**Background**

We are a consumer brand that sells flying toys through toy and electronics shops. A contract maker will build this product for us. We want a palm-sized camera quadcopter with guards round its propellers, for beginners from 8 years who fly at home and film themselves. Our handset and phone app exist already (2.4 GHz and Wi-Fi) and are not part of this job.

**Goals**

- Hover for 8.4 minutes (0.14 h) on a charge.
- Let the pilot point the nose camera anywhere from straight up to straight down in flight.
- Hold position over a patterned floor, and notice a wall ahead, left or right.
- Show blue light round the guards.
- Let the user change the battery by hand in seconds, without tools or loose plugs.

**Constraints**

- Volume: 200,000 a year.
- Size: at most 155 mm wide, 130 mm long and 60 mm high, with the camera at any angle.
- Flying mass: at most 80 g. No payload.
- Supply: 3.7 V nominal, drawing 14.8 W in the hover.
- Charging: USB-C socket on the battery, full within 2 hours.
- Use: indoors and in calm air, 0 to 40 °C, on flat floors.
- Safety: propeller tips enclosed all round; EN 71-1, EN 62115 and ASTM F963. The cell may be reached only with a tool.
- Survives a drop of 1.5 m onto a hard floor.
- Factory cost: at most 16 US dollars with battery, without handset.

The maker is a general toy and small-electronics firm with its own toolroom, metal pressing, plastics moulding, painting, printing, machining and board assembly. Its suppliers cover castings, springs, fasteners, motors, cells, cameras, films and packaging.

## Design

Coordinates: z is up from the floor, the nose points to −y, and the origin lies between the rotors. Sizes are in mm.

**1. What the brief asks of each rotor**

I set a mass budget of 62 g. Bought parts without screws take 31 g of it. With walls that our presses fill reliably, the whole aircraft comes to about 72 g with leads, so I size the drive for 72 g and check it at 80 g.

- Hover thrust is 18 g a rotor, or 20 g at the mass limit.
- The energy for 0.14 h is 14.8 × 0.14 = 2.07 Wh.
- A drop of 1.5 m at the mass limit brings 0.08 × 9.81 × 1.5 = 1.2 J, possibly onto one foot.

**2. Guards that are the airframe**

Clip-on guards on slim arms would add four pieces, and their clips would take every crash. A cage round the whole aircraft would add mass everywhere. I build the guards into the body instead: a lower frame forms four dishes and an upper shell forms four bell mouths. Screwed together, they make hollow rings.

Each ring is 57 across with a 47.2 bore. The rotor axes stand at (±41.5, ±28.5), so the bores pass just outside a fuselage 32.4 wide. Front and rear guards meet at the middle. The width is 2 × (41.5 + 28.5) = 140.

The propellers are 41.4 across and clear the bore by at least 2.8. Their blades run below the rim at z = 30. Diagonal pairs turn the same way, so speed differences give yaw.

**3. Cost decides the motors**

Brushless motors would last longer, but four of them need four three-phase bridges, 24 transistors in all. Brushed coreless motors need one transistor each. The cost aim settles it: four 7 × 16 motors, driving the propellers directly.

I estimate the hover at 33,000 rpm and 0.64 mN m, still to be tested. At 80 g the torque is 0.64 × 80/72 = 0.71 mN m on average, against 0.75 rated. The motor needs 33,000/19,000 + 1.4 A × 0.46 Ω = 2.4 V of the 3.7 V, or 3.3 W. Four motors, the video module (0.9 W) and the lights (0.6 W) make 14.8 W.

Thrust goes with speed squared. The expected 41,000 rpm at 3.7 V gives (41/33)² = 1.5 times the weight, and 45,000 rpm on a fresh cell gives 1.9 times.

**4. Holding a motor that pulls upward**

Thrust pulls the can up, so each hub on the frame is closed on top and the motor enters from below. Three spokes fall 7 from the ring to the hub, which keeps the blades below the guard's rim.

A slit cup is pushed over the can from below. It grips with 0.08 of interference, and its forks hook over three lugs on the hub. The cup's tip is the landing foot. A screwed clamp would do the same with more pieces, four times over.

**5. A battery that slides instead of dropping**

A pack that drops out downward would hang on its latch. Mine slides out to the rear: two rails on its lid rest on four hooks under the deck, so the latch only stops the sliding. Blade contacts rated at 15 A join as it goes home.

The latch is a tab in the pack's floor that hooks 0.8 behind the chin's rear wall. A bead round the tab stands 0.3 lower than the tab, so a hand that holds the aircraft does not release the pack. Four screws close the lid over the cell.

The cell is 25 × 40 × 7.5 and holds 3.7 V × 0.6 Ah = 2.22 Wh. A longer one would give more time, but it would move the centre of mass further back; I estimate it at 2 behind the rotors' middle already.

**6. 180 degrees of camera from 90 degrees of servo**

A servo on the camera's own axis would have to sweep the full 180 degrees, and its 14 of depth would stand out on one side of the nose. I lay it across the nose behind the head. A 38-tooth sector drives a 19-tooth pinion, module 0.5, at 14.25 between centres. The servo turns ±46 degrees and the head ±92.

The servo's 20 mN m become 10 at the head, before losses. A head of about 3 g needs 0.003 × 9.81 × 12 = 0.35 mN m even with all its mass at its front face. The rest is for friction and the camera's flat tail, which lies in an S over the servo. The tooth force is 20/9.5 = 2.1 N, which gives 2.1/(1.6 × 0.5 × 0.31) = 8.5 MPa in acetal.

The trunnions, 4.0 across, run in 4.1 saddles of the chin. The upper shell closes over them with a looser 4.2 crown, so only one piece locates the head.

**7. Seeing, lighting and switching**

- A flow camera looks down from a recess in the chin.
- Infrared emitters look left, right and ahead, and one receiver sits in the belly.
- LED strips stand inside the hollow guards. The ABS is a light grey without filler, so the blue shines through.
- The power key is the roof itself, thinned to 0.5. A post under it presses the switch on the board. This saves a button, at an estimated 6.7 N a press.

**8. Leads**

Each motor's two leads (0.6) leave the cup by a slit. They run in a channel 1.6 wide under the widest spoke, where nibs narrow the way to 1.2. They rise through the web, loop over the board's edge and are soldered from above. Of the leads to the board, only those of the servo and the video module end in plugs.

**Making**

At 200,000 a year every rigid plastic piece is injection moulded.

- Frame, shell, chin, cups, pack and camera head: ABS, with walls of mostly 0.9 to 1.0.
- Frame: windows in the deck over the battery hooks let the core form the hooks, so it needs no slides.
- Chin: one slide, for the forward emitter's hole. Battery lid: two, for the grooves under its rails.
- Propellers: PP, which bends when it hits something. Gears: acetal. Window: acrylic. Lens ring: chrome-plated ABS.
- Label, cell tape and barometer foam: die-cut.
- Bought: motors, servo, cameras, video module, lights, sensors, cell, connectors, the charger's coil and 32 thread-forming screws of 1.4.

**Assembly and service**

1. Press the motors into the hubs from below, lay the leads and push on the cups.
2. Fit the LED strips and side emitters.
3. Build the camera head. Fill the chin with sensors, video module, servo with its sector, and head, then slide on the pinion with the timing holes facing.
4. Raise the chin into the frame, drive its two screws through the deck, then fit the sector's screw.
5. Screw down the flight board, solder the leads and plug in.
6. Stick the barometer's foam in the upper shell and fit the shell with 17 screws from below.
7. Press on the propellers and stick on the label.
8. Build the pack and slide it in.

Propellers and pack change without opening anything, the propellers only until grilles cover them: then the grille must come off first. A motor change means removing the shell, unsoldering two leads, pulling off the propeller and prising off the cup.

**Check against the brief**

- Hover of 8.4 min: missed. On 85 % of the charge, which spares the cell, it is 0.85 × 2.22/15.4 h = 7.4 min; 8.4 min takes 97 %. The cell must grow beyond 15.4 × 0.14/(0.85 × 3.7) = 0.69 Ah; how far beyond, with its own weight, the load of the grilles and the centre of mass, has to be worked out.
- 3.7 V: met. 14.8 W: missed by estimate. The sum reaches it before the flight board's own 0.15 A, which brings it to 15.4 W. Putting out the lights would save that much, but the brief wants them, so I ask the buyer: may the hover draw more than 14.8 W?
- Camera up to down: met, 92 degrees each way.
- Size: met, against 155 wide, 130 long and 60 high. 140 wide; 115 long and 47 high with the camera level, 117 and 50 as its barrel's corner swings past.
- Mass: met as drawn at about 72 g, but 10 g over my own budget because of the walls. Whether the grilles, closer spokes and bigger cell stay within the 8 g left is still to be shown.
- Position hold and wall sensing: to be tested. The one receiver looks down and must catch the echoes through the side of its dome.
- Blue light: to be tested for evenness.
- Battery change without tools or loose plugs: met, by a thumb tab, a slide of 42 and blade contacts. That it takes only seconds is still to be timed with users.
- Charge in 2 h: to be tested. 0.6 Ah at 0.5 A is 1.2 h plus the taper; a cell beyond 0.69 Ah takes more than 1.4 h plus the taper.
- 0 to 40 °C: to be tested, in flight and on charge. A linear charger would warm the pack by an estimated 10 K and the charge stops at 45 °C, so it might pause in rooms above 35 °C. The switching charger loses a third as much and should keep the pack at 40 + 10/3 = 43 °C, for the price of a coil. That is close to the stop and rests on my estimate, so it needs a trial charge at 40 °C.
- Flat floors: met. The lowest sensor stays 3.4 above them.
- Tips enclosed: met at the sides, missed above and below. The rings are open there, so the toy standards are to be tested. A child's finger can reach the blades there: each ring needs a grille above and closer spokes below. Their gaps are still to be set, and their weight and loss of thrust checked against the motors. At 80 g these have only 0.75 − 0.71 = 0.04 mN m to spare on average, and the rear pair has none: with the centre of mass 2 behind the middle it carries 2/28.5 = 7 % more, or 0.71 × 1.07 = 0.76 mN m, which is over the rating. Mass must move forward, or stronger motors go in, before release. The cell is behind screws: met.
- Drop of 1.5 m: to be tested.
- Cost: not costed. The limit of 16 US dollars stays open until the maker has priced the pieces and their assembly. Brushed motors, the roof as key, soldered leads and moulds with few slides serve it.

Weak spots: the flight time, brush wear, which needs a life test, the cup's mould, whose slits shut off at under 2° and need hard inserts, and the roof key, which may take 10 N at the loose end of its tolerances. At the tight end the roof already rests on the switch with 1.2 N of its 1.6, so the gap's scatter of 0.17 must be cut.

**Fingers, minutes and rear motors**

The grilles, the closer spokes, the bigger cell and the relief of the rear motors are not yet in the model that follows. All of them hold up its release, the grilles and spokes first.

design.py (build123d, millimetres) builds the pieces and their assembly, and ends with product, the parts list, where each made piece names the folder of its shop programs. Part 1 of 2:

FILE: design.py
"""Mini camera quadcopter with ring guards. The nose points to -y; the aircraft's left is +x."""
import math
from functools import cache

from build123d import *


# Mouldings
WALL, CASE_WALL = 0.9, 1  # shells and chin; battery and camera head. As thin as ABS fills
DRAFT, RIB_DRAFT = 0.7, 0.6

# Rotors and guards
ROTOR_X, ROTOR_Y = 41.5, 28.5
GUARD_R, BORE_R = 28.5, 23.6
KEEL_Z = 21.5  # underside of the frame
LIP_Z = 25.5  # seam in the bores
SEAM_Z = 28  # seam round the outside
RIM_Z = 30
BELL_W, BLEND_R = 4.9, 3.5  # width of the bell mouth, and its blend into the fuselage
WING_X, WING_Y, WING_LEAN = 11.5, 46.7, 28  # root and ends of the guards at the fuselage
VALLEY_R, VALLEY_X = 3, 51  # between the front and the rear guard
GUARD_SIDE = [(24.9, KEEL_Z), (27.25, 24.4), (GUARD_R, SEAM_Z - 0.5)]
SPOKE_ANGLES, WIDE_ANGLE = (0, 120), -120  # on the rear left guard
SPOKE_W, SPOKE_H, WIDE_W = 1.3, 2.3, 3.4
GROOVE_W, GROOVE_H, CHANNEL_W, CHANNEL_H = 2.2, 0.35, 1.6, 1.3  # over and under the wide spoke
CHANNEL_R, CHANNEL_RIM, NIB_RS = 28, 0.5, (14, 21.5)  # the channel runs on under the web; two pairs of nibs pinch the leads
HUB_R, HUB_Z, HUB_TOP = 4.4, 14.5, 22.4
KNEE_R = 5.3  # the spokes start to rise here
LUG_W, LUG_R, LUG_TOP = 2.9, 5.6, 18.6  # the lugs reach under the cup's barbs also when the can has spread its fingers
SLIT_ANGLES, LUG_ANGLES = (0, 120, 240), (60, 180, 300)
MOTOR_D, MOTOR_L, SHAFT_D, SHAFT_L = 7, 16, 1, 5
MOTOR_Z = HUB_TOP - 1  # the can's front face
SEAT_L = 2.8  # the band that grips the can; the rest of each bore is drafted
HUB_SEAT, CUP_SEAT = MOTOR_D - 0.03, MOTOR_D - 0.08  # the closed hub only centres the can, at 0.4 % of strain; the slit cup grips it
CUP_Z, CUP_FLOOR, CUP_TOP, FOOT_D, SLOT_W = 2.4, 3.4, HUB_Z - 0.25, 3.6, 1.9
FINGER_R, FINGER_Z = HUB_R + 0.2, 19.8  # inside at the root, and tips; as thick as ABS fills
BARB_Z, BARB_GAP = LUG_TOP + 0.2, 1.7  # the fingers' tips hook over the lugs
PROP_R, PROP_HUB_R, PROP_HUB_Z, PROP_DOME_Z = 20.7, 3.25, 3.4, 6.4  # heights over the can's face
BLADE_ROOT, BLADE_STATIONS, PROP_PITCH, CAMBER = 2.4, 10, 30, 0.09
BLADE_T, TIP_T, BLADE_LAND = 1, 0.8, 0.45  # at root, tip and edges: as thin as PP fills
STEM_Z, PROP_BORE, PROP_GRIP = 1, SHAFT_D - 0.03, 2  # tight over this length only: about 33 N pull it off
# name: side, end, hand (1 anticlockwise), angle of the blades
ROTORS = {"front left": (1, -1, -1, 83), "front right": (-1, -1, 1, 96), "rear right": (-1, 1, -1, 81), "rear left": (1, 1, 1, 92)}

# Fuselage. Rows: y, crease x, crease z, crown, half width at the seam, shoulder x, shoulder z
BACK = [(-60, 11.7, 45.3, 1.2, 17.4, 17.2, 43.5), (-48, 11.8, 45.9, 1.2, 17.4, 17.2, 44), (-36, 11.8, 46.1, 1.2, 17.2, 17, 43.8),
        (-24, 11.8, 46, 1.2, 16.3, 16.2, 40), (-12, 11.7, 45.4, 1.1, 16.2, 15.4, 38), (0, 11.6, 44.3, 1, 16.2, 15.1, 37),
        (12, 11.2, 42.7, 1, 16.2, 14.9, 36.3), (24, 10.5, 40.4, 1, 16.2, 14.6, 35.3), (36, 9.7, 37.5, 1, 16.2, 14.2, 34),
        (48, 8.8, 33.8, 0.9, 16.2, 13.6, 32), (60, 7.8, 30, 0.8, 16.2, 13, 29.4)]
PLAN = [(11.5, -56.1), (14.1, -53.5), (16.2, -19), (16.2, 45.6), (8.7, 53.5)]  # outline at the seam
NOSE_CENTRE, NOSE_R = (-47.3, 38.3), 8.2
TAIL_TOP = (8.8, 48.8, 33.7)
NOTCH_X, NOTCH_Y, CHEEK_X = 9.8, -35.7, 10.9  # the camera's notch, and the back of its side walls
TIP_Y = -51.3  # the cheeks are solid ahead of this
BELLY_Z, BELLY_LEAN, BELLY_R = 7, 5.5, 2
JAW = [(-22, BELLY_Z), (-49.5, 25.7), (-54.5, 26.6), (-57, 29)]  # underside of the nose
JAW_STEP_Y = -38  # ahead of this the chin reaches up to the seam
SPLIT_Y = -6  # between chin and battery
RECESS_X, RECESS_Y, RECESS_Z, RECESS_R = 9.5, -22, 14.5, 1.6
LABEL_W, LABEL_L, LABEL_R, LABEL_T = 11.4, 14.5, 0.5, 0.25
LABEL_PLANE = Plane((0, 19, 42.6), x_dir=(1, 0, 0), z_dir=(0, math.sin(math.radians(11)), math.cos(math.radians(11))))
KEY_Y, KEY_Z, KEY_R = 3.2, 44.95, 2.7
KEY_WALL, KEY_X, KEY_YS = 0.5, 10.2, (-15, 20)  # the key is the roof itself, thinned to give 17 N/mm
SYMBOL_DEPTH = 0.15
HOOP_YS = (-16, 30)  # ribs under the roof

# Screws, 1.4 mm thread-forming
SCREW_D, PILOT_D, CLEAR_D, HEAD_D, HEAD_H, SINK_D = 1.4, 1.1, 1.6, 2.7, 1.16, 2.85
BOSS_D, PILOT_L = 3, 4.2
SEAT_Z, JOINT_Z = 24.3, 25.3  # heads and bosses of the shell screws
RING_SCREW_R, RING_SCREW_ANGLES, ROOT_SCREW_ANGLE = 26.8, (-41, 60), 150
SPIGOT_D = 2.8  # the upper shell's bosses stand in sockets of the frame's
BUMP_D = 3.9
WEB_SCREW, TAIL_SCREW, TIP_SCREW = (31.5, 0), (0, 49.3), (12.2, -52.7)
TAIL_SEAT_Z, TIP_SEAT_Z = 25.4, 27
CHIN_SCREW = (10.8, -8.9)
STUB_X = 44  # the studs under the webs

# Deck and battery
DECK_Y, DECK_Z, TUNNEL_X = -13, 24.1, 14  # front edge and underside of the deck
DECK_TOP = DECK_Z + WALL
VENTS = [(0.2, 7.8, -11.4, -1.8), (-11.2, 11.2, -0.4, 23.6), (-7.6, 7.6, 25.2, 29), (-11.2, 11.2, 28.4, 42),
         (-5, 5, 44, 46.2)]  # x and y of the windows that lighten the deck
HOOK_X, HOOK_YS, HOOK_L = 12.4, (4, 34), 6  # they carry the battery's rails
CASE_Z, LID_Z, LID_TOP, RAIL_Z = 20.35, 21.35, 23.95, 22.65
RAIL_X, RAIL_YS, LID_X = 13.8, (1, 45), 12.1
RAIL_LEAD, HOOK_LEAD, LEAD_ANGLE = 0.7, 0.5, 25  # ramps under the rails' tips and on the hooks' rear edges
PANEL_X, PANEL_YS, PANEL_DEPTH, DIMPLE_YS = 8, (7.5, 32), 0.2, (5, 36.5)  # sunk in the lid
TAB_X, TAB_ROOT_Y, TAB_SLOT, TAB_SWING = 4.2, 7, 0.9, 4  # the slots are long enough for the tab to spring back
TAB_T, TAB_LIFT = 1.5, 0.95  # it lets go under about 4 N; the lid stops it after this lift
BEAD_W, BEAD_H = 1.3, 0.8  # round the tab, and higher than it, so that a holding finger does not free the pack
CATCH_Z, BARB_H, HOOK_TOP = 8.9, 0.8, 10.1  # the chin's lip, how deep the tab hooks behind it, and the tab's back
POCKET_YS, POCKET_W, POCKET_L, POCKET_DEPTH, GRIP_Y = (-3.8, -0.4, 3), 6.4, 2.2, 0.25, 43.3
LID_SCREWS = [(11.8, -2.2), (9, 46.3)]
CELL_W, CELL_L, CELL_T, CELL_Y = 25, 40, 7.5, 2
PAD_W, PAD_L, PAD_R, PAD_T = 14, 24, 2, 0.5  # foam tape under the cell
CONTACT_X, CONTACT_W, BLADE_PITCH, BLADE_Z = -5, 7, 3.4, 22.7
CONTACT_T, CONTACT_H, FUNNEL = 0.8, 2.2, 0.5  # the blades' section, and the flare of their slots
CONTACT_Y, BLADES_Y = -2, -7.8  # the blades' place on the flight board
USB_AT, LAMP_AT = (4.3, -2.2), (4.3, 2.6)
USB_W, USB_T, USB_H = 8.94, 3.16, 5  # USB-C receptacle shell, upright
COIL_AT, COIL_W, COIL_H = (0, 7), 3, 1.2  # of the switching charger

# Boards
BOARD_T = 0.8
BOARD_W, BOARD_L, BOARD_Y, BOARD_Z = 24, 48, 11, 28.6
BOARD_SCREWS, BOARD_HOLE = [(9.8, -3.5), (9.8, 26)], 1.7
PAD_X = 10.7  # the rows of wire pads
PAD_YS = {"front motor": (1, 3), "front light": (5.4, 7.4), "emitter": (9.8, 11.8), "rear light": (14.2, 16.2), "rear motor": (18.6, 20.6)}
NOSE_PAD_YS = (-11.6, -9.7, -7.8)
SERVO_SOCKET, VIDEO_SOCKET, SOCKET_H = (4.2, -10.9), (-4.2, -10.9), 4.2
ANTENNA_AT, BAROMETER_AT = (-6.5, 33.4), (-5.4, 24.1)
FOAM_W, FOAM_R, FOAM_T, FOAM_Z = 7, 1, 8, BOARD_Z + BOARD_T + 0.1  # stuck under the roof; its bare face lies on the barometer
SWITCH_H, SWITCH_TRAVEL, KEY_GAP = 3.8, 0.2, 0.1
CHARGE_W, CHARGE_L, CHARGE_Y, CHARGE_Z = 27.6, 15.4, 3, LID_TOP - 0.1 - USB_H - BOARD_T
LID_SEAT_Z = CHARGE_Z + BOARD_T + CASE_WALL
CELL_PAD, THERMISTOR_PAD = (10, 2), (-3.7, 5.05)
VIDEO_W, VIDEO_H, VIDEO_Y, VIDEO_Z, VIDEO_SLOT = 24, 15, -11.6, 8.8, 1.1
FLEX_SOCKET_Z, FLOW_SOCKET_X = VIDEO_Z + 10.5, -8

# Sensors and lights
LAMP_D, LAMP_L, FLANGE_D = 5, 7.6, 5.8  # 5 mm round package
SIDE_EMITTER, NOSE_EMITTER, RECEIVER = (44.3, 25.4), (5.3, -16.3, 11.3), (-7, -16.9, 11)  # the receiver's whole dome stands clear of the belly
FLOW_CAMERA = (-5, -28)
# The grey of frame and shell is a light tint without filler: the LEDs shine through the guards' walls.
STRIP_R, STRIP_T, STRIP_H, STRIP_Z, STRIP_ARC = 24.55, 0.2, 2, 24.5, (-110, 130)
LED_ANGLES = (-68, -55, -27, -13, 1, 15, 29, 44, 76, 90, 104, 118)

# Camera head, about its pivot
PIVOT_Y, PIVOT_Z = -45.8, 35.6
HEAD_X, HEAD_R, HEAD_FLAT_X, HEAD_FLAT_Z = 9.4, 9.6, 6.4, 6.2
BARREL_R, BARREL_Y, FACE_Y = 9.2, -7.9, -11.7
RING_D, WINDOW_D, WINDOW_SEAT = 15.2, 13, 1  # the ring is as narrow as ABS fills
RING_H, PANE_T, WINDOW_GATE_R = 1.35, 1.2, 5.5  # the ring stands proud of the flat pane
TRUNNION_D, TRUNNION_X, SPINDLE_D, SPINDLE_FLAT = 4, 11.2, 3.2, 1.05
SADDLE_D, CAP_D, SADDLE_W = TRUNNION_D + 0.1, TRUNNION_D + 0.2, 6  # the chin's saddles locate the head; the shell only shuts it in
FLANGE_WAY_D = SADDLE_W + 0.08
STOP_X, STOP_T, STOP_L, STOP_DROP, STOP_RISE, STOP_TIP = 11.4, 1.2, 6, 5, 2.5, 1.8  # the arm on the right trunnion that ends the upward tilt
FLEX_W, FLEX_T, FLEX_SLOT_H = 6, 0.15, 4.4  # the camera's flat tail leaves by a slot in the head's back
HEAD_SCREW_Z, HEAD_SEAT_Y, REGISTER_Y = 6, 1.5, 0.5  # the front's bosses enter the rear's
CAMERA_W, LENS_D, CAMERA_Y = 8.5, 6.5, -7.2  # the module in the head

# Tilt drive
MODULE, PINION_TEETH, SECTOR_TEETH, SECTOR_CUT, BACKLASH = 0.5, 19, 38, 13, 0.06
GEAR_X, GEAR_T, MESH_ANGLE = 11.25, 1.6, 15
MARK_D, TILT = 1, 92  # the gears' timing holes face each other when the head is level; the head's travel each way
CENTRES = MODULE * (PINION_TEETH + SECTOR_TEETH) / 2
SERVO_Y = PIVOT_Y + CENTRES * math.cos(math.radians(MESH_ANGLE))
SERVO_Z = PIVOT_Z - CENTRES * math.sin(math.radians(MESH_ANGLE))
SERVO_L, SERVO_T, SERVO_H, SERVO_NOSE, SERVO_X = 16, 8, 14, 3.5, 9.4
SERVO_BOSS_D, OUTPUT_D, OUTPUT_FLATS, HORN_HOLE_L = 4.4, 3, 2.2, 5
SERVO_BACK, SERVO_FLOOR, SERVO_TOP = SERVO_Y - SERVO_NOSE + SERVO_L, SERVO_Z - SERVO_T / 2, SERVO_Z + SERVO_T / 2
SERVO_SCREWS, SERVO_LUG_T = [(-0.4, SERVO_BACK + 1.8), (SERVO_X - SERVO_H - 1.8, SERVO_Y - 1.6)], 0.9

UP = (Align.CENTER, Align.CENTER, Align.MIN)
DOWN = (Align.CENTER, Align.CENTER, Align.MAX)


def lean(height, degrees=DRAFT):
    return abs(height) * math.tan(math.radians(degrees))


def polar(r, degrees, x=ROTOR_X, y=ROTOR_Y):
    return x + r * math.cos(math.radians(degrees)), y + r * math.sin(math.radians(degrees))


def block(x0, x1, y0, y1, z0, z1):
    return Solid.make_box(x1 - x0, y1 - y0, z1 - z0, Plane((x0, y0, z0)))


def rib(x0, x1, y0, y1, root, tip, draft=DRAFT):
    """A drafted block that has these sizes at its tip and grows toward its root."""
    ends = [Wire.make_polygon([(x0 - g, y0 - g, z), (x1 + g, y0 - g, z), (x1 + g, y1 + g, z), (x0 - g, y1 + g, z)])
            for g, z in ((lean(tip - root, draft), root), (0, tip))]
    return planar_loft(*ends)


def planar_loft(a, b):
    """The solid between two polygons whose sides are parallel."""
    p, q = ([e.start_point() for e in w.order_edges()] for w in (a, b))
    sides = [Face(Wire.make_polygon([p[k - 1], p[k], q[k], q[k - 1]])) for k in range(len(p))]
    return Solid(Shell([Face(a), Face(b), *sides])).fix()


def post(x, y, root, tip, d, draft=DRAFT):
    """A drafted round boss or core pin, d across at its tip."""
    at = Plane((x, y, root), z_dir=(0, 0, 1 if tip > root else -1))
    return Solid.make_cone(d / 2 + lean(tip - root, draft), d / 2, abs(tip - root), at) if draft else Solid.make_cylinder(d / 2, abs(tip - root), at)


def turned(profile):
    return Solid.revolve(Face(Wire.make_polygon([(r, 0, z) for r, z in profile])), 360, Axis.Z)


def across(profile, x0, x1):
    """A side view (y, z), drawn out from x0 to x1."""
    return Solid.extrude(Face(Wire.make_polygon([(x0, y, z) for y, z in profile])), (x1 - x0, 0, 0))


def along_x(y, z, d, x0, x1):
    return Solid.make_cylinder(d / 2, x1 - x0, Plane((x0, y, z), z_dir=(1, 0, 0)))


def both(*solids):
    return [*solids, *(s.mirror(Plane.YZ) for s in solids)]


def four(*solids):
    return both(*solids, *(s.mirror(Plane.XZ) for s in solids))


def at_guard(solid, degrees=0):
    """Sets a feature that is drawn along +x about a rotor's axis on the rear left guard."""
    return solid.moved(Location((ROTOR_X, ROTOR_Y, 0), (0, 0, degrees)))


def ease(t):
    t = min(max(t, 0), 1)
    return t * t * (3 - 2 * t)


def inset(points, by):
    """The corners of a convex anticlockwise outline, moved in."""
    ring = [Vector(*p) for p in points]
    normals = [Vector(a.Y - b.Y, b.X - a.X).normalized() for a, b in zip(ring, ring[1:] + ring[:1])]
    return [p + (m + n) * (by / (1 + m.dot(n))) for p, m, n in zip(ring, normals[-1:] + normals, normals)]


GUARD_SCREW_ANGLES = (*RING_SCREW_ANGLES, ROOT_SCREW_ANGLE)
GUARD_SCREWS = [polar(RING_SCREW_R, a) for a in GUARD_SCREW_ANGLES]
SHELL_SCREWS = [(sx * x, sy * y) for sx in (1, -1) for sy in (1, -1) for x, y in GUARD_SCREWS] + [(s * WEB_SCREW[0], 0) for s in (1, -1)]


# ---------------------------------------------------------------- upper shell

def back_section(row, wall):
    y, crease_x, crease_z, crown, half, shoulder_x, shoulder_z = row
    corners = [Vector(half, y, SEAM_Z), Vector(shoulder_x, y, shoulder_z), Vector(crease_x, y, crease_z), Vector(0, y, crease_z + 2 * crown)]
    inward = [Vector(a.Z - b.Z, 0, b.X - a.X).normalized() for a, b in zip(corners, corners[1:])]
    shoulder, crease = (p + (m + n) * (wall / (1 + m.dot(n))) for p, m, n in zip(corners[1:3], inward, inward[1:]))
    shoulder = corners[1] + (shoulder - corners[1]) * 0.7  # keeps the flank even, although its inside is the longer curve
    foot = corners[0] + Vector(wall / inward[0].X, 0, 0)
    foot += (foot - shoulder) * (4 * bool(wall) / (shoulder_z - SEAM_Z))  # a room runs out below the seam
    other = lambda p: Vector(-p.X, p.Y, p.Z)
    return Wire([Edge.make_bezier(foot, shoulder, crease), Edge.make_three_point_arc(crease, (0, y, crease_z + crown - wall), other(crease)),
                 Edge.make_bezier(other(crease), other(shoulder), other(foot)), Edge.make_line(other(foot), foot)])


def nose_section(x, less):
    on = lambda degrees: Vector(x, *polar(NOSE_R - less, degrees, *NOSE_CENTRE))
    low, high = on(176.5) - Vector(0, lean(20, 3.5), 20), on(102) + Vector(0, 120, lean(120, 12))
    return Wire([Edge.make_line(low, on(176.5)), Edge.make_three_point_arc(on(176.5), on(140), on(102)),
                 *Wire.make_polygon([on(102), high, (x, high.Y, low.Z), low], close=False).edges()])


@cache
def back_loft(wall):
    return Solid.make_loft([back_section(row, wall) for row in BACK])


@cache
def back(wall=0):
    """The fuselage above the seam: crowned back, bevelled nose, flat cheeks and a faceted tail."""
    body = back_loft(wall)
    bevel = PLAN[0][0]
    body &= Solid.make_loft([nose_section(x, wall * (1.4 if abs(x) > bevel else 1) + abs(x) - bevel) for x in (-18, -bevel, bevel, 18)], ruled=True)
    cheek, waist, hip, tail = (Vector(*p, SEAM_Z) for p in PLAN[1:])
    facets = [(cheek, waist, cheek + Vector(-lean(10, 1), 0, 10)), (hip, tail, Vector(TAIL_TOP))]
    facets += [tuple(Vector(-p.X, p.Y, p.Z) for p in (b, a, c)) for a, b, c in facets] + [(tail, tail - Vector(1, 0, 0), Vector(TAIL_TOP))]
    for a, b, c in facets:
        body = body.split(Plane(a, z_dir=(b - a).cross(c - a)).offset(-wall), Keep.BOTTOM)
    return body


def bell_point(angle, t, wall):
    """The top of the rear left guard: a bell mouth that widens over the web and sweeps up into the fuselage."""
    out = (14 - 6.5 * math.cos(math.radians(angle - 20))) * t * t
    x, y = polar(BORE_R + wall + out, angle)
    u = min(out / (BELL_W - wall + 4 * ease(1 - abs(angle - 225) / 45)), 1)
    bell = (math.hypot(math.sqrt(1 - (1 - u) ** 2), 0.08) - 0.08) / 0.923
    web = math.exp(-(y / 17) ** 2)
    crest = RIM_Z - wall + 1.3 * web * ease((46 - x) / 26) + (0.9 + 2.8 * web) * ease((23 - x) / 14)
    return Vector(x, y, LIP_Z + (crest - LIP_Z) * bell)


@cache
def under_bell(wall=0):
    """All that lies under the bell mouth, or under its inside."""
    rings = [Wire([Edge.make_spline([bell_point(a, k / 14, wall) for a in range(0, 360, 10)], periodic=True, parameters=list(range(37)))]) for k in range(15)]
    return Solid.extrude(Shell.make_loft(rings).face(), (0, 0, -12))


def wing_plan(less=0, valley_x=None):
    """The rear left guard in plan, with its web and its root."""
    with BuildSketch() as plan:
        with Locations((ROTOR_X, ROTOR_Y)):
            Circle(GUARD_R - less)
        centre = ROTOR_X + math.sqrt((GUARD_R + VALLEY_R) ** 2 - ROTOR_Y ** 2)
        edge = [(valley_x, 0), (valley_x, ROTOR_Y)] if valley_x else [(centre, 0), (ROTOR_X, ROTOR_Y)]
        Polygon((WING_X + less / 2, 0), *edge, (ROTOR_X, WING_Y - less), (WING_X + less / 2, WING_Y - less), align=None)
        if not valley_x:
            with Locations((centre, 0)):
                Circle(VALLEY_R, mode=Mode.SUBTRACT)
    return plan.sketch.face()


def plan_solid(face, z0, z1):
    return Solid.extrude(face.moved(Location((0, 0, z0))), (0, 0, z1 - z0))


def ring_boss(angle):
    """A screw boss under the bell mouth, joined to it over its full width."""
    return at_guard(post(RING_SCREW_R, 0, 34, JOINT_Z, SPIGOT_D) + rib(BORE_R + 0.6, RING_SCREW_R - 0.5, -1, 1, 34, LIP_Z + 0.25), angle)


def trunnion_slot():
    slot = rib(NOTCH_X - 0.5, CHEEK_X + 0.4, PIVOT_Y - SADDLE_W / 2 - 0.1, PIVOT_Y + SADDLE_W / 2 + 0.1, SEAM_Z - 1, PIVOT_Z, 3)
    return slot + along_x(PIVOT_Y, PIVOT_Z, CAP_D, NOTCH_X - 0.5, CHEEK_X + 0.4)


def camera_notch():
    return rib(-NOTCH_X, NOTCH_X, -60, NOTCH_Y - 0.2, 50, SEAM_Z - 1, RIB_DRAFT)


def behind_notch():
    """The notch is open to the rear, under the roof's edge."""
    return rib(-CHEEK_X - 0.5, CHEEK_X + 0.5, NOTCH_Y + 0.1, NOTCH_Y + 3, 22, 47.5, 3)


@cache
def upper_skin():
    """Fuselage and guards as one solid, blended where they meet."""
    with BuildPart() as guard:
        add(under_bell() & plan_solid(wing_plan(), SEAM_Z, 40))
        add(under_bell() & post(ROTOR_X, ROTOR_Y, LIP_Z + 0.05, SEAM_Z, 2 * BORE_R + 3.6, 0))
    with BuildPart() as skin:
        add([back(), *four(guard.part)])
        joints = [e for e in skin.edges() if 12 < abs(e.center().X) < 17.5 and SEAM_Z + 1 < e.center().Z < 34.5 and e.bounding_box().size.Y > 15]
        fillet(joints, BLEND_R)
        with BuildSketch(LABEL_PLANE):
            RectangleRounded(LABEL_W + 1.6, LABEL_L + 1.6, 1)
        extrude(amount=-1.1, taper=-25)
    return skin.part


@cache
def make_upper_shell():
    """Spine, cheeks and the four bell mouths in one moulding, screwed from below."""
    cheek_walls = both(rib(NOTCH_X - 0.1, CHEEK_X - 0.2, -60, NOTCH_Y + 0.15, 50, 23, RIB_DRAFT) - behind_notch(),
                       rib(NOTCH_X - 0.1, 16, -60, TIP_Y - 0.2, 50, 23, RIB_DRAFT))
    hoops = [rib(-20, 20, y - 0.4, y + 0.4, 50, 34, RIB_DRAFT) - back_loft(2 * WALL) for y in HOOP_YS]
    key_post = post(0, KEY_Y, 50, BOARD_Z + BOARD_T + SWITCH_H + KEY_GAP, 1.4)  # a thumb flexes the roof, and this post presses the switch
    servo_cap = (rib(NOTCH_X + 0.1, CHEEK_X - 0.1, SERVO_Y - 2.3, SERVO_Y + 2.3, 50, SERVO_Z + 1.5, RIB_DRAFT)
                 - along_x(SERVO_Y, SERVO_Z, SERVO_BOSS_D + 0.1, 9, 12))  # shuts the servo's boss in its saddle
    foam_seat = post(*BAROMETER_AT, 44, FOAM_Z + FOAM_T, FOAM_W - 1) - post(*BAROMETER_AT, FOAM_Z + FOAM_T, 44, FOAM_W - 2.8)
    key_relief = (back_loft(KEY_WALL) & rib(-KEY_X, KEY_X, *KEY_YS, 36, 50, 1)) - key_post
    web_ribs = [rib(22, 40, 1.9, 2.7, 36, 28.6), rib(SIDE_EMITTER[0] + 2, SIDE_EMITTER[0] + 2.9, -1, 3, 36, SIDE_EMITTER[1] + LAMP_D / 2 + 0.05)]
    guard_room = (under_bell(WALL) & plan_solid(wing_plan(WALL, VALLEY_X - WALL), 24, 40)).cut(*web_ribs)
    guard_bosses = [under_bell(WALL / 2) & ring_boss(a) for a in GUARD_SCREW_ANGLES]
    with BuildPart() as shell:
        add(upper_skin())
        add(back(WALL).cut(*cheek_walls).cut(*hoops, key_post, servo_cap, foam_seat), mode=Mode.SUBTRACT)
        add(key_relief, mode=Mode.SUBTRACT)
        add(four(guard_room), mode=Mode.SUBTRACT)
        add([*four(*guard_bosses), *both(post(*WEB_SCREW, RIM_Z + 0.3, JOINT_Z, SPIGOT_D)), back(WALL / 2) & post(*TAIL_SCREW, 40, TAIL_SEAT_Z + 1, BOSS_D)])
        add([camera_notch(), *both(trunnion_slot())], mode=Mode.SUBTRACT)
        pilots = [post(x, y, JOINT_Z, SEAT_Z + 4.6, PILOT_D, 0) for x, y in SHELL_SCREWS] + [post(*TAIL_SCREW, TAIL_SEAT_Z, TAIL_SEAT_Z + 5, PILOT_D, 0)]
        add(pilots + both(post(*TIP_SCREW, SEAM_Z, SEAM_Z + PILOT_L, PILOT_D, 0)), mode=Mode.SUBTRACT)
        with BuildSketch(Plane((0, KEY_Y, KEY_Z - SYMBOL_DEPTH), x_dir=(1, 0, 0), z_dir=(0, 0.126, 1))):  # the power key's moulded symbol
            Circle(KEY_R)
            Circle(KEY_R - 0.5, mode=Mode.SUBTRACT)
            with Locations((0, -KEY_R)):
                Rectangle(2.8, 2, mode=Mode.SUBTRACT)
            with Locations((0, -KEY_R / 2)):
                Rectangle(0.5, KEY_R)
            Circle(0.6)
        extrude(amount=1, dir=(0, 0, 1), mode=Mode.SUBTRACT)
    return shell.part


# ---------------------------------------------------------------- lower frame

def hull(wall=0, top=SEAM_Z):
    """The fuselage's plan, drawn down from the seam with leaning sides."""
    outline = PLAN + [(-x, y) for x, y in PLAN[::-1]]
    level = lambda z: Wire.make_polygon([(p.X, p.Y, z) for p in inset(outline, wall + (SEAM_Z - z) * lean(1, BELLY_LEAN))])
    return planar_loft(level(BELLY_Z + wall), level(top))


@cache
def belly(wall=0, top=SEAM_Z):
    """The fuselage below the seam, from which chin and battery are cut."""
    with BuildPart() as body:
        add(hull(wall, top))
        (y0, z0), (y1, z1) = JAW[:2]
        split(bisect_by=Plane((0, y0, z0), z_dir=(0, z1 - z0, y0 - y1)).offset(wall))
        under = body.faces().filter_by(lambda f: f.normal_at().Z < -0.5)
        fillet([e for f in under for e in f.edges() if abs(e.center().X) > 12 or e.center().Y > 40], BELLY_R - wall)
    return body.part


def tray(wall=0, top=SEAM_Z):
    """The frame's outer body, or its room: four dishes, the webs between them and the tail."""
    (r0, z0), (r1, z1), (r2, z2) = GUARD_SIDE
    side = [(r0 - 0.45 * wall, 0, z0 + wall), (r1 - 0.83 * wall, 0, z1 + 0.57 * wall), (r2 - wall, 0, z2 + 0.2 * wall)]
    rest = [side[2], (side[2][0], 0, top), (0, 0, top), (0, 0, z0 + wall), side[0]]
    dish = Solid.revolve(Face(Wire([Edge.make_three_point_arc(*side), *Wire.make_polygon(rest, close=False).edges()])), 360, Axis.Z)
    end = WING_Y - 1.13 * wall - lean(SEAM_Z - KEEL_Z - wall, WING_LEAN)
    slab = rib(-28, 28, -end, end, top, KEEL_Z + wall, WING_LEAN)
    webs = rib(1.2 * wall - VALLEY_X, VALLEY_X - 1.2 * wall, -12, 12, top, KEEL_Z + wall, 1)
    tail = hull(wall, top) & block(-20, 20, 40, 60, KEEL_Z + wall, top)
    return slab.fuse(webs, tail, *four(at_guard(dish)))


def tunnel(wall=0):
    return block(-TUNNEL_X - wall, TUNNEL_X + wall, DECK_Y - 1, 60, KEEL_Z - 1, DECK_Z + wall)


def spoke_floor(r):
    return HUB_Z + (KEEL_Z - HUB_Z) * (r - KNEE_R) / (BORE_R - 0.1 - KNEE_R)


def radial(profile, width):
    """A profile (r, z) along +x, of this width."""
    return Solid.extrude(Face(Wire.make_polygon([(r, -width / 2, z) for r, z in profile])), (0, width, 0))


def spoke(width, rim=0):
    top = SPOKE_H + rim
    return radial([(HUB_R - 0.8, HUB_Z), (KNEE_R, HUB_Z), (BORE_R - 0.1, KEEL_Z), (BORE_R + 0.3, KEEL_Z), (BORE_R + 0.3, KEEL_Z + top),
                   (HUB_R - 0.8, HUB_Z + top - 0.1)], width)


def spoke_groove():
    """Along the top of the wide spoke, and on through a notch in the guard's wall."""
    start, end = HUB_R + 0.8, BORE_R + 1.3
    return at_guard(radial([(start, HUB_Z + SPOKE_H + 0.45), (BORE_R + 0.3, KEEL_Z + SPOKE_H), (end, KEEL_Z + SPOKE_H), (end, LIP_Z + 1), (start, LIP_Z + 1)],
                           GROOVE_W), WIDE_ANGLE)


def lead_channel():
    """Under the wide spoke, and up through the web's floor."""
    channel = radial([(3, HUB_Z - 1), (3, HUB_Z + 0.9), (KNEE_R, HUB_Z + CHANNEL_H), (BORE_R - 0.1, KEEL_Z + CHANNEL_H), (CHANNEL_R, KEEL_Z + CHANNEL_H),
                      (CHANNEL_R, KEEL_Z - 1)], CHANNEL_W)
    nibs = [post(r, s * (CHANNEL_W / 2 + 0.2), LIP_Z, HUB_Z - 1, 0.8, 0) for r in NIB_RS for s in (1, -1)]
    return at_guard(channel.cut(*nibs), WIDE_ANGLE)


def channel_rim():
    low, end = KEEL_Z - CHANNEL_RIM, CHANNEL_R + WALL
    return at_guard(radial([(BORE_R - 2.1, low), (end, low), (end, KEEL_Z + 0.3), (BORE_R - 2.1, KEEL_Z + 0.3)], WIDE_W), WIDE_ANGLE)


def hub_windows():
    return [at_guard(rib(3, 5, -1.1, 1.1, HUB_TOP + 1, HUB_TOP - 2.4, 3), a) for a in SLIT_ANGLES]


def lug_ramps():
    """They spread the cup's fingers as it is pushed on."""
    ramp = radial([(FINGER_R, HUB_Z - 1), (LUG_R + 0.3, HUB_Z - 1), (LUG_R + 0.3, HUB_Z + 2.3), (FINGER_R, HUB_Z)], LUG_W + 0.3)
    return [ramp.rotate(Axis.Z, a) for a in LUG_ANGLES]


def head_sinks():
    return [post(x, y, KEEL_Z - 1, SEAT_Z, SINK_D) for x, y in SHELL_SCREWS] + [post(*TAIL_SCREW, DECK_Z - 1, TAIL_SEAT_Z, SINK_D)]


def boss_sockets():
    return [post(x, y, SEAM_Z + 1, JOINT_Z, SPIGOT_D + 0.1) for x, y in SHELL_SCREWS] + [post(x, y, SEAT_Z, JOINT_Z, CLEAR_D, 0) for x, y in SHELL_SCREWS]


def hook_windows():
    return both(*(rib(HOOK_X - 0.2, TUNNEL_X, y - 0.2, y + HOOK_L + 0.2, DECK_TOP + 1, KEEL_Z + 1, 2) for y in HOOK_YS))


def hook_ramps():
    top, run = KEEL_Z + 1, HOOK_LEAD / lean(1, LEAD_ANGLE)
    ends = [y + HOOK_L for y in HOOK_YS]
    return both(*(across([(y - run, top), (y, top - HOOK_LEAD), (y + 0.2, top - HOOK_LEAD), (y + 0.2, top)], HOOK_X - 0.2, TUNNEL_X) for y in ends))


def deck_vents():
    return [rib(*sides, DECK_TOP + 1, DECK_Z - 0.1, 5) for sides in VENTS]


def emitter_notch():
    x, z = SIDE_EMITTER
    return along_x(0, z, LAMP_D + 0.06, x, x + LAMP_L + 0.3) + rib(x, x + LAMP_L + 0.3, -LAMP_D / 2 - 0.03, LAMP_D / 2 + 0.03, SEAM_Z + 1, z, 3)


def nose_opening():
    half = [(14.7, -48), (15.2, JAW_STEP_Y + 0.8), (13.6, JAW_STEP_Y + 0.8), (13.6, DECK_Y)]
    outline = half + [(-x, y) for x, y in half[::-1]]
    return planar_loft(*(Wire.make_polygon([(p.X, p.Y, z) for p in inset(outline, by)]) for z, by in ((KEEL_Z - 1, 0.1), (SEAM_Z + 1, 0))))


@cache
def make_lower_frame():
    """Deck, webs, the guards' dishes, twelve spokes and four motor hubs in one moulding."""
    inner_wall = post(ROTOR_X, ROTOR_Y, KEEL_Z, LIP_Z, 2 * (BORE_R + WALL))
    strip_r, strip_floor = BORE_R + WALL + 0.02, STRIP_Z - STRIP_H / 2 - 0.1
    strip_way = at_guard(turned([(strip_r, strip_floor), (strip_r + 0.44, strip_floor), (strip_r + 0.48, JOINT_Z), (RING_SCREW_R + 0.2, JOINT_Z),
                                 (RING_SCREW_R + 0.3, SEAM_Z + 1), (BORE_R, SEAM_Z + 1), (BORE_R, LIP_Z), (strip_r, LIP_Z)]))
    ring_bosses = [post(*polar(RING_SCREW_R, a), SEAM_Z, SEAT_Z - 1.1, BUMP_D) - strip_way for a in RING_SCREW_ANGLES]
    boss_feet = [post(*polar(RING_SCREW_R, a), strip_floor, KEEL_Z, BUMP_D, 0) for a in RING_SCREW_ANGLES]
    with BuildPart() as hub:
        add(post(0, 0, HUB_Z, HUB_TOP, 2 * HUB_R - 0.1))
        fillet(hub.edges().sort_by(Axis.Z)[-1], 0.5)
        add([rib(HUB_R - 0.5, LUG_R, 0.1 - LUG_W / 2, LUG_W / 2 - 0.1, HUB_Z, LUG_TOP).rotate(Axis.Z, a) for a in LUG_ANGLES])
        add(lug_ramps(), mode=Mode.SUBTRACT)
        add([spoke(SPOKE_W).rotate(Axis.Z, a) for a in SPOKE_ANGLES] + [spoke(WIDE_W, GROOVE_H).rotate(Axis.Z, WIDE_ANGLE)])
        add(turned([(0, HUB_Z), (MOTOR_D / 2 + 0.3, HUB_Z), (MOTOR_D / 2 + 0.03, HUB_Z + 0.4), (HUB_SEAT / 2, MOTOR_Z - SEAT_L), (HUB_SEAT / 2, MOTOR_Z),
                    (1.7, MOTOR_Z), (1.7, HUB_TOP), (0, HUB_TOP)]), mode=Mode.SUBTRACT)
    jaw_walls = both(rib(10, 16.1, -50, JAW_STEP_Y + 1.7, KEEL_Z, SEAM_Z + 1))
    with BuildPart() as frame:
        add(tray())
        add(tray(WALL, SEAM_Z + 1).cut(tunnel(WALL), *four(inner_wall, *boss_feet), *jaw_walls), mode=Mode.SUBTRACT)
        add(four(*ring_bosses, post(*GUARD_SCREWS[2], JOINT_Z, KEEL_Z, 4.7)))
        add(both(post(*WEB_SCREW, KEEL_Z + 0.5, JOINT_Z + 1.5, 4.7)))  # a socket that locates the upper shell
        # The tail's boss and its lattice, the board's bosses, the emitters' cradles and the studs
        add(post(*TAIL_SCREW, DECK_Z + 0.5, TAIL_SEAT_Z + 1, 4.6))
        add([rib(x - 0.4, x + 0.4, 43, 51, DECK_Z + 0.5, DECK_TOP + 1.2) for x in (-6, 6)] + [rib(-12, 12, 42.6, 43.4, DECK_Z + 0.5, DECK_TOP + 1.2)])
        add(both(*(post(x, y, DECK_Z + 0.5, BOARD_Z, BOSS_D) for x, y in BOARD_SCREWS)))
        add(both(rib(SIDE_EMITTER[0] + 0.1, SIDE_EMITTER[0] + 1, -3.2, 3.2, KEEL_Z + 0.5, SIDE_EMITTER[1] - 0.6),
                 rib(SIDE_EMITTER[0] - 2.1, SIDE_EMITTER[0] - 1.2, -2, 2, KEEL_Z + 0.5, SIDE_EMITTER[1] - 1)))  # on each side of the flange
        add(both(turned([(0, KEEL_Z + 0.1), (2.2, KEEL_Z + 0.1), (2, KEEL_Z - 1), (1.2, KEEL_Z - 1.7), (0, KEEL_Z - 1.9)]).translate((STUB_X, 0, 0))))
        # Bores and openings, then the hubs and the battery's hooks
        add(four(post(ROTOR_X, ROTOR_Y, LIP_Z + 0.1, KEEL_Z - 0.1, 2 * BORE_R - 0.1)), mode=Mode.SUBTRACT)
        add([tunnel(), nose_opening(), *hook_windows(), *deck_vents(), *both(emitter_notch())], mode=Mode.SUBTRACT)
        add(four(at_guard(hub.part), channel_rim()))
        add(both(*(block(HOOK_X, TUNNEL_X + 0.3, y, y + HOOK_L, KEEL_Z, KEEL_Z + 1) for y in HOOK_YS)))
        # Ways for the leads, screw holes and the opening for the battery's blades
        add([*four(lead_channel(), spoke_groove(), *hub_windows()), *head_sinks(), *hook_ramps()], mode=Mode.SUBTRACT)
        add(boss_sockets(), mode=Mode.SUBTRACT)
        add([post(*TAIL_SCREW, TAIL_SEAT_Z, SEAM_Z, CLEAR_D, 0), *both(post(*CHIN_SCREW, DECK_Z, DECK_TOP, CLEAR_D + 0.1, 0))], mode=Mode.SUBTRACT)
        add(both(*(post(x, y, DECK_TOP - 0.1, BOARD_Z, PILOT_D, 0) for x, y in BOARD_SCREWS)), mode=Mode.SUBTRACT)
        add(block(CONTACT_X - CONTACT_W / 2 - 0.15, CONTACT_X + CONTACT_W / 2 + 0.15, BLADES_Y - 1.7, CONTACT_Y + 0.8, DECK_Z, DECK_TOP), mode=Mode.SUBTRACT)
    return frame.part


def cup_slots():
    """Three slits for the leads and for grip, the gaps between the forks, and the forks' mouths."""
    one = [rib(2.6, 6.2, -SLOT_W / 2, SLOT_W / 2, FINGER_Z + 1, CUP_FLOOR, RIB_DRAFT), rib(3, 6.2, -2.3, 2.3, FINGER_Z + 1, CUP_TOP, 1),
           rib(3, 6.2, -BARB_GAP / 2, BARB_GAP / 2, FINGER_Z + 1, BARB_Z, 3).rotate(Axis.Z, LUG_ANGLES[0])]
    return [s.rotate(Axis.Z, a) for a in SLIT_ANGLES for s in one]


def between_fingers():
    """The room that the hub takes in the cup."""
    return post(0, 0, FINGER_Z + 1, CUP_TOP, 2 * FINGER_R, 3)


def make_motor_cup():
    """Pushed over the can from below. Its three forks snap over the hub's lugs and shut the motor in; its tip is the foot."""
    can_end, fork = MOTOR_Z - MOTOR_L, LUG_W / 2 + 0.05
    with BuildPart() as forks:
        add(turned([(0, CUP_TOP - 2.3), (HUB_R, CUP_TOP - 2.3), (FINGER_R + 1.2, CUP_TOP - 1), (FINGER_R + 1.3, FINGER_Z), (0, FINGER_Z)]))
        add([rib(3, 6.2, -fork, fork, CUP_TOP - 3, BARB_Z, RIB_DRAFT).rotate(Axis.Z, a) for a in LUG_ANGLES], mode=Mode.SUBTRACT)
    with BuildPart() as cup:
        add(turned([(0, 0), (1.1, 0), (FOOT_D / 2 - 0.15, 0.6), (FOOT_D / 2, CUP_Z), (HUB_R - 0.6, CUP_Z), (HUB_R + 0.08, CUP_Z + 0.7),
                    (FINGER_R, CUP_TOP), (0, CUP_TOP)]))
        add(forks.part)
        add(turned([(0, CUP_TOP), (MOTOR_D / 2 + 0.3, CUP_TOP), (MOTOR_D / 2 + 0.03, CUP_TOP - 0.4), (CUP_SEAT / 2, can_end + SEAT_L),
                    (CUP_SEAT / 2, can_end), (CUP_SEAT / 2 - 0.45, can_end), (CUP_SEAT / 2 - 0.5, CUP_FLOOR), (0.7, CUP_FLOOR), (0.6, 1.2), (0, 1.2)]),
            mode=Mode.SUBTRACT)
        add([between_fingers(), *cup_slots()], mode=Mode.SUBTRACT)
    return cup.part


# ---------------------------------------------------------------- propellers

def blade_line(r, hand):
    """Leading and trailing edge (y, z) at radius r."""
    t = (r - BLADE_ROOT) / (PROP_R - BLADE_ROOT)
    lead = 1.3 + 1.7 * math.sin(math.pi * t ** 0.85) - 0.1 * t
    trail = 1.5 + 2.5 * math.sin(math.pi * t ** 0.62) + 0.1 * t
    top = PROP_DOME_Z - 0.35 + 0.9 * math.sin(2.1 * t)
    drop = (lead + trail) * PROP_PITCH / (2 * math.pi * (r + 2.6))
    return (hand * lead, top), (-hand * trail, top - drop * (0.87 + 0.2 * t))


def blade_radii():
    return [BLADE_ROOT + (PROP_R - BLADE_ROOT) * k / BLADE_STATIONS for k in range(BLADE_STATIONS + 1)]


def blade_rise(r):
    """How far the middle of the section arches over its chord, upward."""
    (y0, z0), (y1, z1) = blade_line(r, 1)
    return CAMBER * ((y1 - y0) ** 2 + (z1 - z0) ** 2) / abs(y1 - y0)


def blade_section(r, hand):
    (y0, z0), (y1, z1) = blade_line(r, hand)
    thick = BLADE_T + (TIP_T - BLADE_T) * (r - BLADE_ROOT) / (PROP_R - BLADE_ROOT)
    middle, half = (z0 + z1) / 2 + blade_rise(r), math.hypot(1, (z1 - z0) / (y1 - y0)) / 2
    skin = lambda up: [(r, y0, z0 + up * half * BLADE_LAND), (r, (y0 + y1) / 2, middle + up * half * thick), (r, y1, z1 + up * half * BLADE_LAND)]
    upper, lower = skin(1), skin(-1)
    return Wire([Edge.make_bezier(upper[0], Vector(upper[1]) * 2 - (Vector(upper[0]) + Vector(upper[2])) / 2, upper[2]), Edge.make_line(upper[2], lower[2]),
                 Edge.make_bezier(lower[2], Vector(lower[1]) * 2 - (Vector(lower[0]) + Vector(lower[2])) / 2, lower[0]), Edge.make_line(lower[0], upper[0])])


def propeller(hand):
    """Two blades on a hollow domed hub, whose stem is pressed onto the shaft."""
    blade = Solid.make_loft([blade_section(r, hand) for r in blade_radii()])
    with BuildPart() as prop:
        with BuildSketch(Plane.XZ):
            with BuildLine():
                Polyline((PROP_HUB_R, PROP_DOME_Z), (PROP_HUB_R, PROP_HUB_Z), (0, PROP_HUB_Z), (0, PROP_DOME_Z + PROP_HUB_R))
                RadiusArc((0, PROP_DOME_Z + PROP_HUB_R), (PROP_HUB_R, PROP_DOME_Z), PROP_HUB_R)
            make_face()
        revolve(axis=Axis.Z, revolution_arc=360)
        add([blade.rotate(Axis.Z, a) for a in (0, 180)])
        add(post(0, 0, PROP_HUB_Z - 0.1, PROP_DOME_Z + 0.9, 4.5, 1), mode=Mode.SUBTRACT)
        add(post(0, 0, PROP_DOME_Z + 1, STEM_Z, 2.6, 1))
        add(turned([(0, STEM_Z), (0.75, STEM_Z), (SHAFT_D / 2 + 0.03, STEM_Z + 0.3), (SHAFT_D / 2 + 0.02, SHAFT_L - PROP_GRIP - 0.2),
                    (PROP_BORE / 2, SHAFT_L - PROP_GRIP), (PROP_BORE / 2, SHAFT_L), (0, SHAFT_L)]), mode=Mode.SUBTRACT)
    return prop.part


def make_propeller_cw():
    return propeller(-1)


def make_propeller_ccw():
    return propeller(1)


# ---------------------------------------------------------------- chin

def recess(wall=0):
    with BuildPart() as hollow:
        add(rib(-RECESS_X - wall, RECESS_X + wall, -45, RECESS_Y - 0.6 + wall, BELLY_Z - 1, RECESS_Z + wall, 5))
        fillet([e for e in hollow.edges() if e.center().Y > RECESS_Y - 2 and e.bounding_box().size.Z > 1], RECESS_R + wall)
    return hollow.part


def receiver_hole():
    """With a notch fore and aft."""
    x, y, z = RECEIVER
    return post(x, y, z, BELLY_Z - 0.1, LAMP_D + 0.1, RIB_DRAFT) + rib(x - 0.9, x + 0.9, y - LAMP_D / 2 - 0.35, y + LAMP_D / 2 + 0.35, z, BELLY_Z - 0.1, RIB_DRAFT)


def camera_opening():
    sides = rib(-NOTCH_X - 0.02, NOTCH_X + 0.02, -60, NOTCH_Y + 2, 10, SEAM_Z)
    return sides & rib(-20, 20, -70, NOTCH_Y - 0.4, 9, SEAM_Z + 1, 3)


def over_chin(low=0):
    """All that lies over the chin's stepped rim."""
    return across([(-70, SEAM_Z - low), (JAW_STEP_Y - 0.5, SEAM_Z - low), (JAW_STEP_Y + 0.5, KEEL_Z - low), (20, KEEL_Z - low), (20, 60), (-70, 60)], -40, 40)


def catch_notch():
    over_lip = rib(-TAB_X - 0.4, TAB_X + 0.4, SPLIT_Y - 1.5, SPLIT_Y + 1, BELLY_Z + 3.1, CATCH_Z, 3)
    return over_lip + rib(-8.6, 8.6, SPLIT_Y - 1.5, SPLIT_Y + 1, KEEL_Z + 1, BELLY_Z + 3, 3)


def emitter_hole():
    x, y, z = NOSE_EMITTER
    return Solid.make_cylinder(LAMP_D / 2 + 0.04, 60, Plane((x, y - 3.5, z), z_dir=(0, -1, 0)))


def tip_sink():
    x, y = TIP_SCREW
    return post(x, y, 20, TIP_SEAT_Z, SINK_D) + block(x, x + 3, y - SINK_D / 2 + 0.2, y + SINK_D / 2 - 0.2, 20, TIP_SEAT_Z)

@cache
def make_chin_cover():
    """The nose's underside. It carries the camera head, its servo, the video module and the sensors."""
    floor, roof, rear = BELLY_Z + WALL, RECESS_Z + WALL, SPLIT_Y - 0.1
    tip = hull() & across([(JAW[1][0] + 3, JAW[1][1] - 0.2), *JAW[1:], (JAW[1][0] + 3, JAW[3][1])], -20, 20)
    room = (belly(WALL, SEAM_Z + 1) & rib(-20, 20, TIP_Y + 2, rear - WALL - 0.2, 30, floor - 1, RIB_DRAFT)) - recess(WALL)
    walls = both(rib(NOTCH_X + 0.05, CHEEK_X - 0.05, -52, NOTCH_Y + 1, 10, SEAM_Z, RIB_DRAFT))
    walls += [rib(NOTCH_X + 0.05, CHEEK_X - 0.05, SERVO_Y - 3, SERVO_Y + 3, 10, SERVO_Z, RIB_DRAFT)]
    slot_front, slot_rear, (sx, sy) = VIDEO_Y - VIDEO_SLOT / 2, VIDEO_Y + VIDEO_SLOT / 2, SERVO_SCREWS[0]
    video_guides = both(*(rib(VIDEO_W / 2 - 1.2, 16, y, y + WALL, BELLY_Z, KEEL_Z - 6, RIB_DRAFT) for y in (slot_front - WALL, slot_rear)),
                        rib(VIDEO_W / 2 - 3, 16, VIDEO_Y - 1, VIDEO_Y + 1, BELLY_Z, VIDEO_Z),
                        rib(VIDEO_W / 2 + 0.15, 16, VIDEO_Y - 1, VIDEO_Y + 1, BELLY_Z, VIDEO_Z + 2.5, RIB_DRAFT))  # slots, ledges and end stops
    bosses = both(post(*CHIN_SCREW, BELLY_Z, DECK_Z, BOSS_D + 0.1, RIB_DRAFT),
                  rib(CHIN_SCREW[0] - 0.7, CHIN_SCREW[0] + 0.7, CHIN_SCREW[1], rear - 0.6, BELLY_Z, KEEL_Z - 0.2, RIB_DRAFT))
    bosses += [post(x, y, BELLY_Z, SERVO_FLOOR, BOSS_D - 0.1, RIB_DRAFT) for x, y in SERVO_SCREWS]
    bosses += [rib(sx - WALL / 2, sx + WALL / 2, RECESS_Y - 0.4, sy, BELLY_Z, roof, RIB_DRAFT)]
    fx, fy = FLOW_CAMERA
    with BuildPart() as chin:
        add([belly(), tip])
        add([recess(), block(-20, 20, rear + 1, 60, 0, 40), rib(-20, 20, rear, rear + 2, 0, KEEL_Z, RIB_DRAFT)], mode=Mode.SUBTRACT)
        add([room, over_chin()], mode=Mode.SUBTRACT)
        # Walls, ribs and bosses, then the trunnions' saddles and the flow camera's stop
        inside = belly(WALL / 2, 36) - recess(WALL / 2)
        add([inside & s for s in (*walls, *video_guides, *bosses, post(*RECEIVER[:2], BELLY_Z, RECEIVER[2], LAMP_D + 2.3))])
        add(both(rib(NOTCH_X + 0.08, CHEEK_X - 0.02, PIVOT_Y - SADDLE_W / 2 + 0.05, PIVOT_Y + SADDLE_W / 2 - 0.05, SEAM_Z - 0.5, PIVOT_Z, RIB_DRAFT)))
        add(rib(fx - 2, fx + 2, fy + 4.1, fy + 5.1, roof - 0.3, roof + 1.5))
        # Openings, bearing seats and screw holes
        add([camera_opening(), catch_notch(), *both(tip_sink())], mode=Mode.SUBTRACT)
        add([along_x(PIVOT_Y, PIVOT_Z, SADDLE_D, -12, 12), along_x(SERVO_Y, SERVO_Z, SERVO_BOSS_D + 0.06, 9, 12)], mode=Mode.SUBTRACT)
        add([receiver_hole(), post(fx, fy, RECESS_Z, roof, 2.8, 10)], mode=Mode.SUBTRACT)
        add(emitter_hole() & block(-20, 20, RECESS_Y - 2, 0, 0, 20), mode=Mode.SUBTRACT)
        add(both(post(*TIP_SCREW, TIP_SEAT_Z, SEAM_Z, CLEAR_D, 0), post(*CHIN_SCREW, DECK_Z, DECK_Z - PILOT_L, PILOT_D, 0)), mode=Mode.SUBTRACT)
        add([post(x, y, SERVO_FLOOR, SERVO_FLOOR - PILOT_L, PILOT_D, 0) for x, y in SERVO_SCREWS], mode=Mode.SUBTRACT)
    return chin.part


# ---------------------------------------------------------------- battery

def tab_notch():
    return rib(-TAB_X - TAB_SLOT, TAB_X + TAB_SLOT, SPLIT_Y - 5, SPLIT_Y + 1.6, CASE_Z + 1, BELLY_Z, 3)


def lid_screws():
    return [(s * x, y) for x, y in LID_SCREWS for s in (1, -1)]


@cache
def make_battery_case():
    """The rear belly. A tab in its floor, with three pockets for the thumb, hooks behind the chin's rear wall."""
    floor, front = BELLY_Z + CASE_WALL, SPLIT_Y + 0.1
    catch, face = SPLIT_Y - 1.45, floor - TAB_T  # the barb's square face, behind the chin's rear wall; the tab's underside
    tab = [(TAB_ROOT_Y + 0.5, face), (TAB_ROOT_Y + 0.5, floor), (front + 1.9, floor), (front + 1.3, floor + 0.5), (front + 1.2, HOOK_TOP),
           (catch - 1.9, HOOK_TOP), (catch - 1.9, CATCH_Z + 0.45), (catch - 0.4, CATCH_Z - BARB_H), (catch, CATCH_Z - BARB_H), (catch, CATCH_Z + 0.1),
           (front + 0.2, CATCH_Z + 0.1), (front + 0.3, face)]
    with BuildPart() as bead:
        with BuildSketch(Plane.XY.offset(BELLY_Z - BEAD_H)):
            RectangleRounded(2 * (TAB_X + TAB_SLOT + BEAD_W), 2 * (TAB_ROOT_Y + BEAD_W), 2.2)
        extrude(amount=BEAD_H + 0.1, taper=-25)
        split(bisect_by=Plane((0, front + 0.3, 0), z_dir=(0, 1, 0)))
    with BuildPart() as case:
        add(belly() & rib(-20, 20, front + lean(CASE_Z, RIB_DRAFT), 60, CASE_Z, 0, RIB_DRAFT))
        add(belly(CASE_WALL) & rib(-20, 20, front + CASE_WALL + 0.1 + lean(CASE_Z, RIB_DRAFT), 60, CASE_Z, 0, RIB_DRAFT), mode=Mode.SUBTRACT)
        add(bead.part)
        add([tab_notch(), block(-TAB_X - TAB_SLOT, TAB_X + TAB_SLOT, SPLIT_Y, TAB_ROOT_Y, BELLY_Z - 1, floor + 0.1)], mode=Mode.SUBTRACT)
        add(across(tab, -TAB_X, TAB_X))
        with BuildSketch(Plane.XY.offset(face)):
            with Locations(*[(0, y) for y in POCKET_YS]):
                RectangleRounded(POCKET_W, POCKET_L, 0.7)
        extrude(amount=POCKET_DEPTH, taper=15, mode=Mode.SUBTRACT)
        add(rib(-8, 8, GRIP_Y, GRIP_Y + 1, BELLY_Z + 0.1, BELLY_Z - 0.5, 25))  # grip bar
        add([post(x, y, floor - 0.3, CHARGE_Z if y < 0 else CHARGE_Z + BOARD_T, BOSS_D + 0.1, RIB_DRAFT) for x, y in lid_screws()])
        ties = both(rib(LID_SCREWS[0][0], 16, LID_SCREWS[0][1] - 0.5, LID_SCREWS[0][1] + 0.5, BELLY_Z, CHARGE_Z - 1, RIB_DRAFT))
        add([belly(CASE_WALL / 2) & t for t in ties])
        add([post(x, y, CASE_Z, CHARGE_Z - PILOT_L, PILOT_D, 0) for x, y in lid_screws()], mode=Mode.SUBTRACT)
    return case.part


def lid_deck(wall=0, low=CASE_Z):
    """The lid's raised middle."""
    between_rails = block(wall - LID_X, LID_X - wall, RAIL_YS[0] + wall, RAIL_YS[1] - 2.3 - wall, low, LID_TOP - wall)
    return between_rails + block(wall - 10, 10 - wall, SPLIT_Y + 0.1 + 1.3 * wall, RAIL_YS[0] + 2, low, LID_TOP - wall)


def lid_panel(wall=0):
    return rib(-PANEL_X - wall, PANEL_X + wall, PANEL_YS[0] - wall, PANEL_YS[1] + wall, LID_TOP + 0.05 - wall, LID_TOP - PANEL_DEPTH - wall, 20)


def rail_ramp(reach):
    """Under the tip of the left rail, out to this x."""
    return across([(RAIL_YS[0], RAIL_Z), (RAIL_YS[0] + RAIL_LEAD / lean(1, LEAD_ANGLE), RAIL_Z), (RAIL_YS[0], RAIL_Z + RAIL_LEAD)], LID_X, reach)


def lid_sinks():
    return [post(x, y, LID_TOP + 1, LID_SEAT_Z, SINK_D) for x, y in lid_screws()]


def contact_notch():
    return block(CONTACT_X - CONTACT_W / 2 - 0.15, CONTACT_X + CONTACT_W / 2 + 0.15, SPLIT_Y - 1, CONTACT_Y + 2.7, LID_Z, LID_TOP + 1)


def usb_outline(more=0):
    with BuildSketch() as slot:
        SlotOverall(USB_W + 2 * more, USB_T + 2 * more)
    return slot.sketch.face()


@cache
def make_battery_lid():
    """Its rails slide into the frame's hooks; it has the openings for contacts, USB-C socket and charging lamp."""
    front = SPLIT_Y + 0.1
    inner = Face(Wire.make_polygon(inset(PLAN + [(-x, y) for x, y in PLAN[::-1]], CASE_WALL + lean(SEAM_Z - CASE_Z, BELLY_LEAN))))
    tail_pocket = plan_solid(inner, CASE_Z - 1, LID_TOP - CASE_WALL) & block(CASE_WALL - LID_X, LID_X - CASE_WALL, RAIL_YS[1] - 5, 60, 0, LID_TOP)
    with BuildPart() as rail:
        add(block(LID_X - 0.5, RAIL_X, RAIL_YS[0], RAIL_YS[1], RAIL_Z, LID_TOP))
        chamfer(rail.edges().filter_by(Axis.Z).group_by(Axis.Y)[0].sort_by(Axis.X)[-1], RAIL_LEAD)
        add(rail_ramp(RAIL_X + 1), mode=Mode.SUBTRACT)
    with BuildPart() as lid:
        add(hull() & block(-20, 20, front, 60, CASE_Z, LID_Z))
        add([lid_deck(), hull() & block(-RAIL_X, RAIL_X, RAIL_YS[1] - 2.3, 60, CASE_Z + 0.5, LID_TOP)])
        add(both(rail.part))
        add([lid_deck(CASE_WALL, CASE_Z - 1) - lid_panel(CASE_WALL), tail_pocket, lid_panel()], mode=Mode.SUBTRACT)
        add([post(0, y, LID_TOP + 0.1, LID_TOP - PANEL_DEPTH, 1, 45) for y in DIMPLE_YS], mode=Mode.SUBTRACT)
        add([post(x, y, LID_Z if y < 0 else LID_TOP - 0.3, CHARGE_Z + BOARD_T, SINK_D + 2.1) for x, y in lid_screws()])
        add(rib(-9, 9, front + 0.1, front + 0.95, CASE_Z + 0.2, HOOK_TOP + TAB_LIFT, RIB_DRAFT)
            & rib(-TAB_X - TAB_SLOT, TAB_X + TAB_SLOT, front - 1, front + 2, LID_Z, CATCH_Z + 1, 3))  # closes the case over the latch, and stops it
        add(both(rib(13.45, 14.35, 20, 30, CASE_Z + 0.2, CASE_Z - 1.2)))  # locating lips
        add([*lid_sinks(), *(post(x, y, CHARGE_Z, LID_SEAT_Z, CLEAR_D, 0) for x, y in lid_screws())], mode=Mode.SUBTRACT)
        add(plan_solid(usb_outline(0.15).translate(USB_AT), LID_Z, LID_TOP), mode=Mode.SUBTRACT)
        add([post(*LAMP_AT, LID_Z, LID_TOP, 1.1, 0), contact_notch()], mode=Mode.SUBTRACT)
    return lid.part


def make_cell_pad():
    with BuildPart() as pad:
        with BuildSketch():
            RectangleRounded(PAD_W, PAD_L, PAD_R)
        extrude(amount=PAD_T)
    return pad.part


# ---------------------------------------------------------------- camera head

def along_y(profile):
    """A profile (r, y), turned about the lens axis."""
    return Solid.revolve(Face(Wire.make_polygon([(r, y, 0) for r, y in profile])), 360, Axis.Y)
